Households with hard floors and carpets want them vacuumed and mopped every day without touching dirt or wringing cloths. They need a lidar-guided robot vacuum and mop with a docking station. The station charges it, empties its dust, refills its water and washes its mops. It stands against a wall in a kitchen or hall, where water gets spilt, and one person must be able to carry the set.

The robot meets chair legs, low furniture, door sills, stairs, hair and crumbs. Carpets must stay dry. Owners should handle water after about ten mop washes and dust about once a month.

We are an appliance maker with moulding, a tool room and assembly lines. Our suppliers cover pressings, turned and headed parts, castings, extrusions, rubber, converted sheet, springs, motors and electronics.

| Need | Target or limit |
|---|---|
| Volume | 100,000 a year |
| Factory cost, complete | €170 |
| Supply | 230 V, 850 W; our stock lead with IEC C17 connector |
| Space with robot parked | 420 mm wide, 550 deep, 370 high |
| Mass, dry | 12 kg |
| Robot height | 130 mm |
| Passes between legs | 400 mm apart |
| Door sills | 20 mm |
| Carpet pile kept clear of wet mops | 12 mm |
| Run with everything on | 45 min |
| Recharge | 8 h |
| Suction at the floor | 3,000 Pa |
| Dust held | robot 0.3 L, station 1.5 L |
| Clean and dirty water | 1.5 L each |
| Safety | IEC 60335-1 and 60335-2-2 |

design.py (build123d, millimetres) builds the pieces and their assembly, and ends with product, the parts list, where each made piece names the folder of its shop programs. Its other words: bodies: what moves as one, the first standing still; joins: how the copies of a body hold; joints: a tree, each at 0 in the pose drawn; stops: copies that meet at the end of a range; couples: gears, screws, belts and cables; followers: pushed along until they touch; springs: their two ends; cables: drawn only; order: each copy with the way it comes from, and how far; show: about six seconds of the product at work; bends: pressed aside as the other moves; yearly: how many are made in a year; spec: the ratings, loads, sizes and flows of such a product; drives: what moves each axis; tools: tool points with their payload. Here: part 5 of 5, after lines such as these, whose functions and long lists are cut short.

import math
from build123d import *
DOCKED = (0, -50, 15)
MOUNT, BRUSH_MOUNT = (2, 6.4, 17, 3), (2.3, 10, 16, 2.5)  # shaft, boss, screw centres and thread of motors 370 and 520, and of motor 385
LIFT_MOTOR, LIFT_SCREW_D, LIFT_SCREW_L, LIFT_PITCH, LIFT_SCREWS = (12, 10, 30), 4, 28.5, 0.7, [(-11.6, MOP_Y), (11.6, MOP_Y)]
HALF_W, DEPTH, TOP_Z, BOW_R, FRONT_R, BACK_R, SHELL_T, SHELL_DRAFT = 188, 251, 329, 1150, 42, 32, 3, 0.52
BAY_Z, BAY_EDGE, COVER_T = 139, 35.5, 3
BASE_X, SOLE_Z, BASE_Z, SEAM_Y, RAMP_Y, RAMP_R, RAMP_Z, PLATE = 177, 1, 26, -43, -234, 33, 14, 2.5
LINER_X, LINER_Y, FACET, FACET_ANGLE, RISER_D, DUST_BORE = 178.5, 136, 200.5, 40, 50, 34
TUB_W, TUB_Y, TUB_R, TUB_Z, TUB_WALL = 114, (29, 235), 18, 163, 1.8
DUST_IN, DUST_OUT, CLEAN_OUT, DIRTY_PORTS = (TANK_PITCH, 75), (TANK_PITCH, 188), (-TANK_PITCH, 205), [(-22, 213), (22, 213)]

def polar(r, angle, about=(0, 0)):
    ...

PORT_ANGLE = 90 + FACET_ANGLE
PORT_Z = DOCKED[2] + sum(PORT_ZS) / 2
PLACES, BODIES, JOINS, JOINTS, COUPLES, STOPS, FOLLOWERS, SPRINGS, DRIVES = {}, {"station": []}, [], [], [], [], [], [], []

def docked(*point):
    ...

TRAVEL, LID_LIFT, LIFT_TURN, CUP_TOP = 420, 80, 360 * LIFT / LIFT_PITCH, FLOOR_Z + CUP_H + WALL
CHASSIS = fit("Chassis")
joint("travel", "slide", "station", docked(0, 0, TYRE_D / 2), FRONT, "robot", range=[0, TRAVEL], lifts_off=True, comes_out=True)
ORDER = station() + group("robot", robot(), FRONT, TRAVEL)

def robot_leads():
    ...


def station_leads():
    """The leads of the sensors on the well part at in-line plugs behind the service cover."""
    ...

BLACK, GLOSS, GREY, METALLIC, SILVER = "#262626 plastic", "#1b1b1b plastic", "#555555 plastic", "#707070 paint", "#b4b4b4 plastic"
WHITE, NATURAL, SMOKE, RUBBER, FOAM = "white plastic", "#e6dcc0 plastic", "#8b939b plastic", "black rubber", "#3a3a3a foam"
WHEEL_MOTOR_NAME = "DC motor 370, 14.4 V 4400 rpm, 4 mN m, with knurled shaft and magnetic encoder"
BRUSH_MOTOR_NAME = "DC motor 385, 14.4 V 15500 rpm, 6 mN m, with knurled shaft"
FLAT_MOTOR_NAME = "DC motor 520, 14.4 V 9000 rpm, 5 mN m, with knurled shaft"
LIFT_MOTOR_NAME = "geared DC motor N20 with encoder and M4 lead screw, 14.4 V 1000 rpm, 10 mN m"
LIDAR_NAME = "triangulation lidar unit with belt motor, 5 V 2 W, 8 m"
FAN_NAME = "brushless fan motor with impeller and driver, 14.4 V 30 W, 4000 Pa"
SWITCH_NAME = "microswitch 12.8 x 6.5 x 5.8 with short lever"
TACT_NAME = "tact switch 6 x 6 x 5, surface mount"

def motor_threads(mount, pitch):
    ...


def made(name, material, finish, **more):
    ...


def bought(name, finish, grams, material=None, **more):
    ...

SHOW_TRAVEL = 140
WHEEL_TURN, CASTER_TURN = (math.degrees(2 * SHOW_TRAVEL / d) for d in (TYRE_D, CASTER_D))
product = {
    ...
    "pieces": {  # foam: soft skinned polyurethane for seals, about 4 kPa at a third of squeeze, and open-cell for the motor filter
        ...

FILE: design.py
        **made("Left wheel housing", "ABS", BLACK),
        **made("Right wheel housing", "ABS", BLACK),
        **made("Wheel hub", "ABS", BLACK),
        **made("Tyre", "rubber NR", RUBBER),
        **made("Caster fork", "acetal (POM)", BLACK),
        **made("Caster wheel", "PA6", GREY),
        **made("Caster stem", "cold-heading steel C10C", "zinc steel"),
        **made("Caster pin", "cold-heading steel C10C", "zinc steel"),
        **made("Brush housing", "ABS", BLACK),
        **made("Brush gear case", "ABS", BLACK),
        **made("Brush gear lid", "ABS", BLACK),
        **made("Brush guard", "ABS", BLACK),
        **made("Squeegee", "TPE", GREY),
        **made("Bellows", "rubber EPDM", RUBBER),
        **made("Roller tube", "ABS", BLACK),
        **made("Roller fins", "TPE", "#b8432f plastic"),
        **made("Drive plug", "ABS", WHITE),
        **made("Idle plug", "ABS", WHITE),
        **made("Roller cap", "ABS", GREY),
        **made("Drive case", "ABS", BLACK),
        **made("Side drive lid", "ABS", BLACK),
        **made("Side brush", "PA6", GREY),
        **made("Mop carrier", "ABS", BLACK),
        **made("Lift yoke", "ABS", BLACK),
        **made("Lift cap", "ABS", BLACK),
        **made("Mop disc", "ABS", GREY),
        **made("Mop pad", "felt", "#9a9aa2 felt"),
        **made("Bin", "ABS", SMOKE),
        **made("Bin lid", "ABS", GREY),
        **made("Bin flap", "rubber EPDM", RUBBER),
        **made("Inlet flap", "rubber EPDM", RUBBER),
        **made("Duct gasket", "foam", FOAM),
        **made("Emptying gasket", "foam", FOAM),
        **made("Fan duct", "ABS", BLACK),
        **made("Emptying duct", "ABS", BLACK),
        **made("Water tank", "ABS", SMOKE),
        **made("Water tank lid", "ABS", SMOKE),
        "Screw": {"bought": "TAPPING 2.9x9.5"},
        "Short screw": {"bought": "TAPPING 2.9x6.5"},
        "Small screw": {"bought": "TAPPING 2.2x6.5"},
        "Motor screw": {"bought": "ISO7045 M3x5"},
        "Stainless screw": {"bought": "TAPPING 2.9x9.5", "material": "stainless steel 304", "finish": "stainless steel"},
        "Sealing washer": bought("bonded sealing washer M3, stainless steel with EPDM", "stainless steel", 0.2),
        "Brush motor screw": {"bought": "ISO7045 M2.5x5"},
        "Washer": {"bought": "ISO7089 M3"},
        "Hanger washer": {"bought": "ISO7093 M2.5"},
        "Gear pin": {"bought": "ISO2338 2x16"},
        "Short gear pin": {"bought": "ISO2338 2x12"},
        "Guide pin": {"bought": "ISO2338 3x60"},
        "Roller pin": {"bought": "ISO2338 5x14"},
        "Magnet": {"bought": "MAGNET 6x3"},
        "Foot": {"bought": "FOOT 10x3"},
        "Lift nut": {"bought": "INSERT M4x6"},
        "Bush": bought("oil-filled sintered bronze bush 5 x 8 x 3", "bronze", 0.6, "sintered bronze"),
        "Small bush": bought("oil-filled sintered bronze bush 4 x 8 x 3", "bronze", 0.7, "sintered bronze"),
        "Bristle tuft": bought("tuft of nylon bristles 0.2 mm, 55 mm long, fused at the root", GREY, 0.2, "PA6", flexible=True),
        "Wheel motor": bought(WHEEL_MOTOR_NAME, "zinc steel", 55, threads=motor_threads(MOUNT, 0.5)),
        "Wheel motor shaft": bought(WHEEL_MOTOR_NAME, "steel", 1),
        "Brush motor": bought(BRUSH_MOTOR_NAME, "zinc steel", 75, threads=motor_threads(BRUSH_MOUNT, 0.45)),
        "Brush motor shaft": bought(BRUSH_MOTOR_NAME, "steel", 1.4),
        "Flat motor": bought(FLAT_MOTOR_NAME, "zinc steel", 59, threads=motor_threads(MOUNT, 0.5)),
        "Flat motor shaft": bought(FLAT_MOTOR_NAME, "steel", 0.7),
        "Lift motor": bought(LIFT_MOTOR_NAME, "zinc steel", 11),
        "Lift screw": bought(LIFT_MOTOR_NAME, "steel", 3, threads=[{"male": True, "d": LIFT_SCREW_D, "pitch": LIFT_PITCH, "from": [0, 0, 0.5], "to": [0, 0, LIFT_SCREW_L]}]),
        "Lidar": bought(LIDAR_NAME, BLACK, 110),
        "Lidar head": bought(LIDAR_NAME, GLOSS, 65),
        "Fan": bought(FAN_NAME, BLACK, 130),
        "Impeller": bought(FAN_NAME, GREY, 35),
        "Microswitch": bought(SWITCH_NAME, BLACK, 0.5),
        "Microswitch plunger": bought(SWITCH_NAME, WHITE, 0.1),
        "Tact switch": bought(TACT_NAME, BLACK, 0.25),
        "Camera": bought("obstacle camera module with line lasers, 5 V 1 W", "#c4c4c4 plastic", 28),
        "Cliff sensor": bought("infrared cliff sensor module, 3.3 V", GLOSS, 2),
        "Dock receiver": bought("infrared docking receiver module with data emitter, 3.3 V", GLOSS, 2),
        "Wall sensor": bought("infrared wall sensor module, 3.3 V", GLOSS, 4),
        "Carpet sensor": bought("ultrasonic carpet sensor, 3.3 V", "aluminium", 4),
        "Speaker": bought("speaker 26 mm, 8 ohm 1 W", BLACK, 8),
        "Battery": bought("lithium-ion battery pack 4S2P 18650, 14.4 V 5200 mAh, with protection, thermistor and contact pads", "#2a62c9 plastic", 395),
        "Battery contacts": bought("battery connector with 5 sprung pins, 6 A each", BLACK, 2),
        "Filter": bought("pleated HEPA filter cassette 55 x 61 x 12 with foam edge", WHITE, 12, "foam"),
        "Mop pump": bought("micro peristaltic pump 5 V 1 W", WHITE, 18),
        "Refill valve": bought("non-return refill valve 12 mm with funnel mouth", WHITE, 2),
        "Refill nozzle": bought("refill nozzle 8 mm with hose barb", WHITE, 2),
        "Tank valve": bought("spring poppet tank valve 12 mm", WHITE, 3),
        "Float valve": bought("float shut-off valve for a 12 mm pipe", WHITE, 3),
        "Reed switch": bought("reed switch in a flat case, normally open, 10 W", BLACK, 1),
        "Beacon": bought("infrared docking beacon module with data receiver, 5 V", GLOSS, 2),
        "Level sensor": bought("capacitive water level sensor, 5 V, 20 mm range", BLACK, 3),
        "Dust motor": bought("vacuum motor with fan, 230 V 800 W 25 kPa, double insulated, with thermal cut-out", "zinc steel", 850),
        "Supply": bought("sealed class II power supply 230 V to 20 V 40 W, with 5 A fuse and motor relay", BLACK, 190),
        "Water pump": bought("diaphragm water pump with two normally closed outlet valves, 20 V 5 W", WHITE, 85),
        "Air pump": bought("diaphragm air pump 20 V 6 W, 5 L/min, 15 kPa of suction", WHITE, 70),
        "Blower": bought("drying blower 5015, 20 V 2 W", BLACK, 28),
        "Mains inlet": bought("IEC 60320 C18 inlet with screw flange and insulating boot, 250 V 10 A", BLACK, 9),
        "Dust bag": bought("nonwoven dust bag 2 L with self-closing rubber collar", "white fabric", 22, "fabric"),
        "Socket 2": bought("JST PH header with plug, 2 ways", WHITE, 0.3),
        "Socket 3": bought("JST PH header with plug, 3 ways", WHITE, 0.4),
        "Socket 4": bought("JST PH header with plug, 4 ways", WHITE, 0.5),
        "Socket 5": bought("JST PH header with plug, 5 ways", WHITE, 0.6),
        "Socket 6": bought("JST PH header with plug, 6 ways", WHITE, 0.7),
        "Socket 7": bought("JST PH header with plug, 7 ways", WHITE, 0.8),
        "ZH socket 2": bought("JST ZH header with plug, 2 ways", WHITE, 0.1),
        "ZH socket 4": bought("JST ZH header with plug, 4 ways", WHITE, 0.2),
        "ZH socket 5": bought("JST ZH header with plug, 5 ways", WHITE, 0.3),
        "ZH socket 6": bought("JST ZH header with plug, 6 ways", WHITE, 0.3),
        "XH socket 2": bought("JST XH header with plug, 2 ways", WHITE, 0.5),
        "XH socket 4": bought("JST XH header with plug, 4 ways", WHITE, 0.8),
        "Battery socket": bought("JST XH header with plug, 9 ways", WHITE, 1.6),
        "Tact plunger": bought(TACT_NAME, BLACK, 0.03),
        "Side socket 3": bought("JST PH side-entry header with plug, 3 ways", WHITE, 0.5),
        "Side socket 4": bought("JST PH side-entry header with plug, 4 ways", WHITE, 0.6),
        "Side socket 5": bought("JST PH side-entry header with plug, 5 ways", WHITE, 0.7),
        "Side socket 6": bought("JST PH side-entry header with plug, 6 ways", WHITE, 0.8),
        "Side socket 10": bought("JST PH side-entry header with plug, 10 ways", WHITE, 1.2),
    },
    "bodies": BODIES,
    "joins": JOINS,
    "joints": JOINTS,
    "stops": STOPS,
    "couples": COUPLES,
    "followers": FOLLOWERS,
    "springs": SPRINGS,
    "drives": DRIVES,
    "bends": [["Bellows-1", "Bin-1"], ["Contact leaf-1", "Charging plate-1"], ["Contact leaf-2", "Charging plate-2"]],
    "tools": [{"on": "Bin-1", "at": docked(0, 40, 55), "payload_kg": 0.2}],
    # Rails of the robot: 14.4 V 8 A from the pack through its sprung contacts, a 10 A time-lag fuse and the main switch, a MOSFET that the start key or the dock turns on
    #   and the processor holds on; 5 V 2 A from its step-down converter, switched again for lidar and camera; 3.3 V 0.8 A from its regulator;
    #   20 V 1 A from the plates to a MAX1873, which charges the pack by itself, ahead of the main switch. Each lead is named by its socket; signal cores lie in the sleeves of its supply and return.
    # Wheel motors and encoders: a DRV8870 each, 1.6 A, with the drop switches on "left wheel" and "right wheel". Roller: DRV8870, 2 A, "roller".
    # Mop motors (a DRV8870 each, 1.2 A) and mop pump (MOSFET, 5 V 0.2 A): "mops". Lift motor and encoder: DRV8870, 0.15 A, "lift". Side brush: DRV8870, 1.2 A, "side brush".
    # Fan: 14.4 V 2 A with PWM and tacho, "fan". Lidar: 5 V 0.4 A, serial line and a MOSFET for its motor, "lidar". Camera: 5 V 0.2 A, serial line, "camera".
    # Cliff, wall and carpet sensors and bumper switches: processor inputs, "left sensors" and "right sensors". Dock receiver and the emitter that commands the station: "receiver". Speaker: PAM8302, "speaker".
    # There is no stop button: cliff sensors and drop switches cut the drives, and so does a stall, which the processor reads on the shunt of each driver.
    # Rails of the station: 230 V 4 A from the inlet to the fused supply, whose relay feeds the dust motor; 20 V 2 A from it to the control board, "supply"; 5 V 0.5 A from that board.
    # Water pump, its two valves, air pump and blower: a MOSFET each, 0.3 A, "motors". Contacts (high-side MOSFET, 1 A), beacon and its receiver: "bay". Level sensors of both tanks and the tray: "levels".
    # Reed switches, "seats": without the dust canister the relay has no current, and without the dirty tank the wash valve has none.
    "cables": robot_leads() + station_leads(),
    "order": ORDER,
    "show": [
        {"move": {"lift screw": LIFT_TURN}, "seconds": 0.6},
        {"move": {"left mop": 360, "right mop": -360}, "seconds": 1, "steady": True},
        {"move": {"lift screw": 0, "lidar": 180}, "seconds": 0.6},
        {"move": {"travel": SHOW_TRAVEL, "left wheel": WHEEL_TURN, "right wheel": WHEEL_TURN, "caster": 180, "caster wheel": -CASTER_TURN, "roller": 1080, "side brush": -720, "fan": 2160, "lidar": 900}, "seconds": 2},
        {"move": {"travel": 0, "left wheel": 0, "right wheel": 0, "caster": 0, "caster wheel": -2 * CASTER_TURN, "lidar": 1440}, "seconds": 1.8},
    ],
    "spec": {"grams": 9900, "size": [2 * HALF_W, DEPTH - RAMP_Y, TOP_Z + COVER_T], "volts": 230, "watts": 850,
             "flows": [{"of": "air", "bar": 0.25, "in": [*polar(FACET, PORT_ANGLE, DOCKED), PORT_Z], "out": [*DUST_IN, TUB_Z + 40], "bore": 12}]},
}
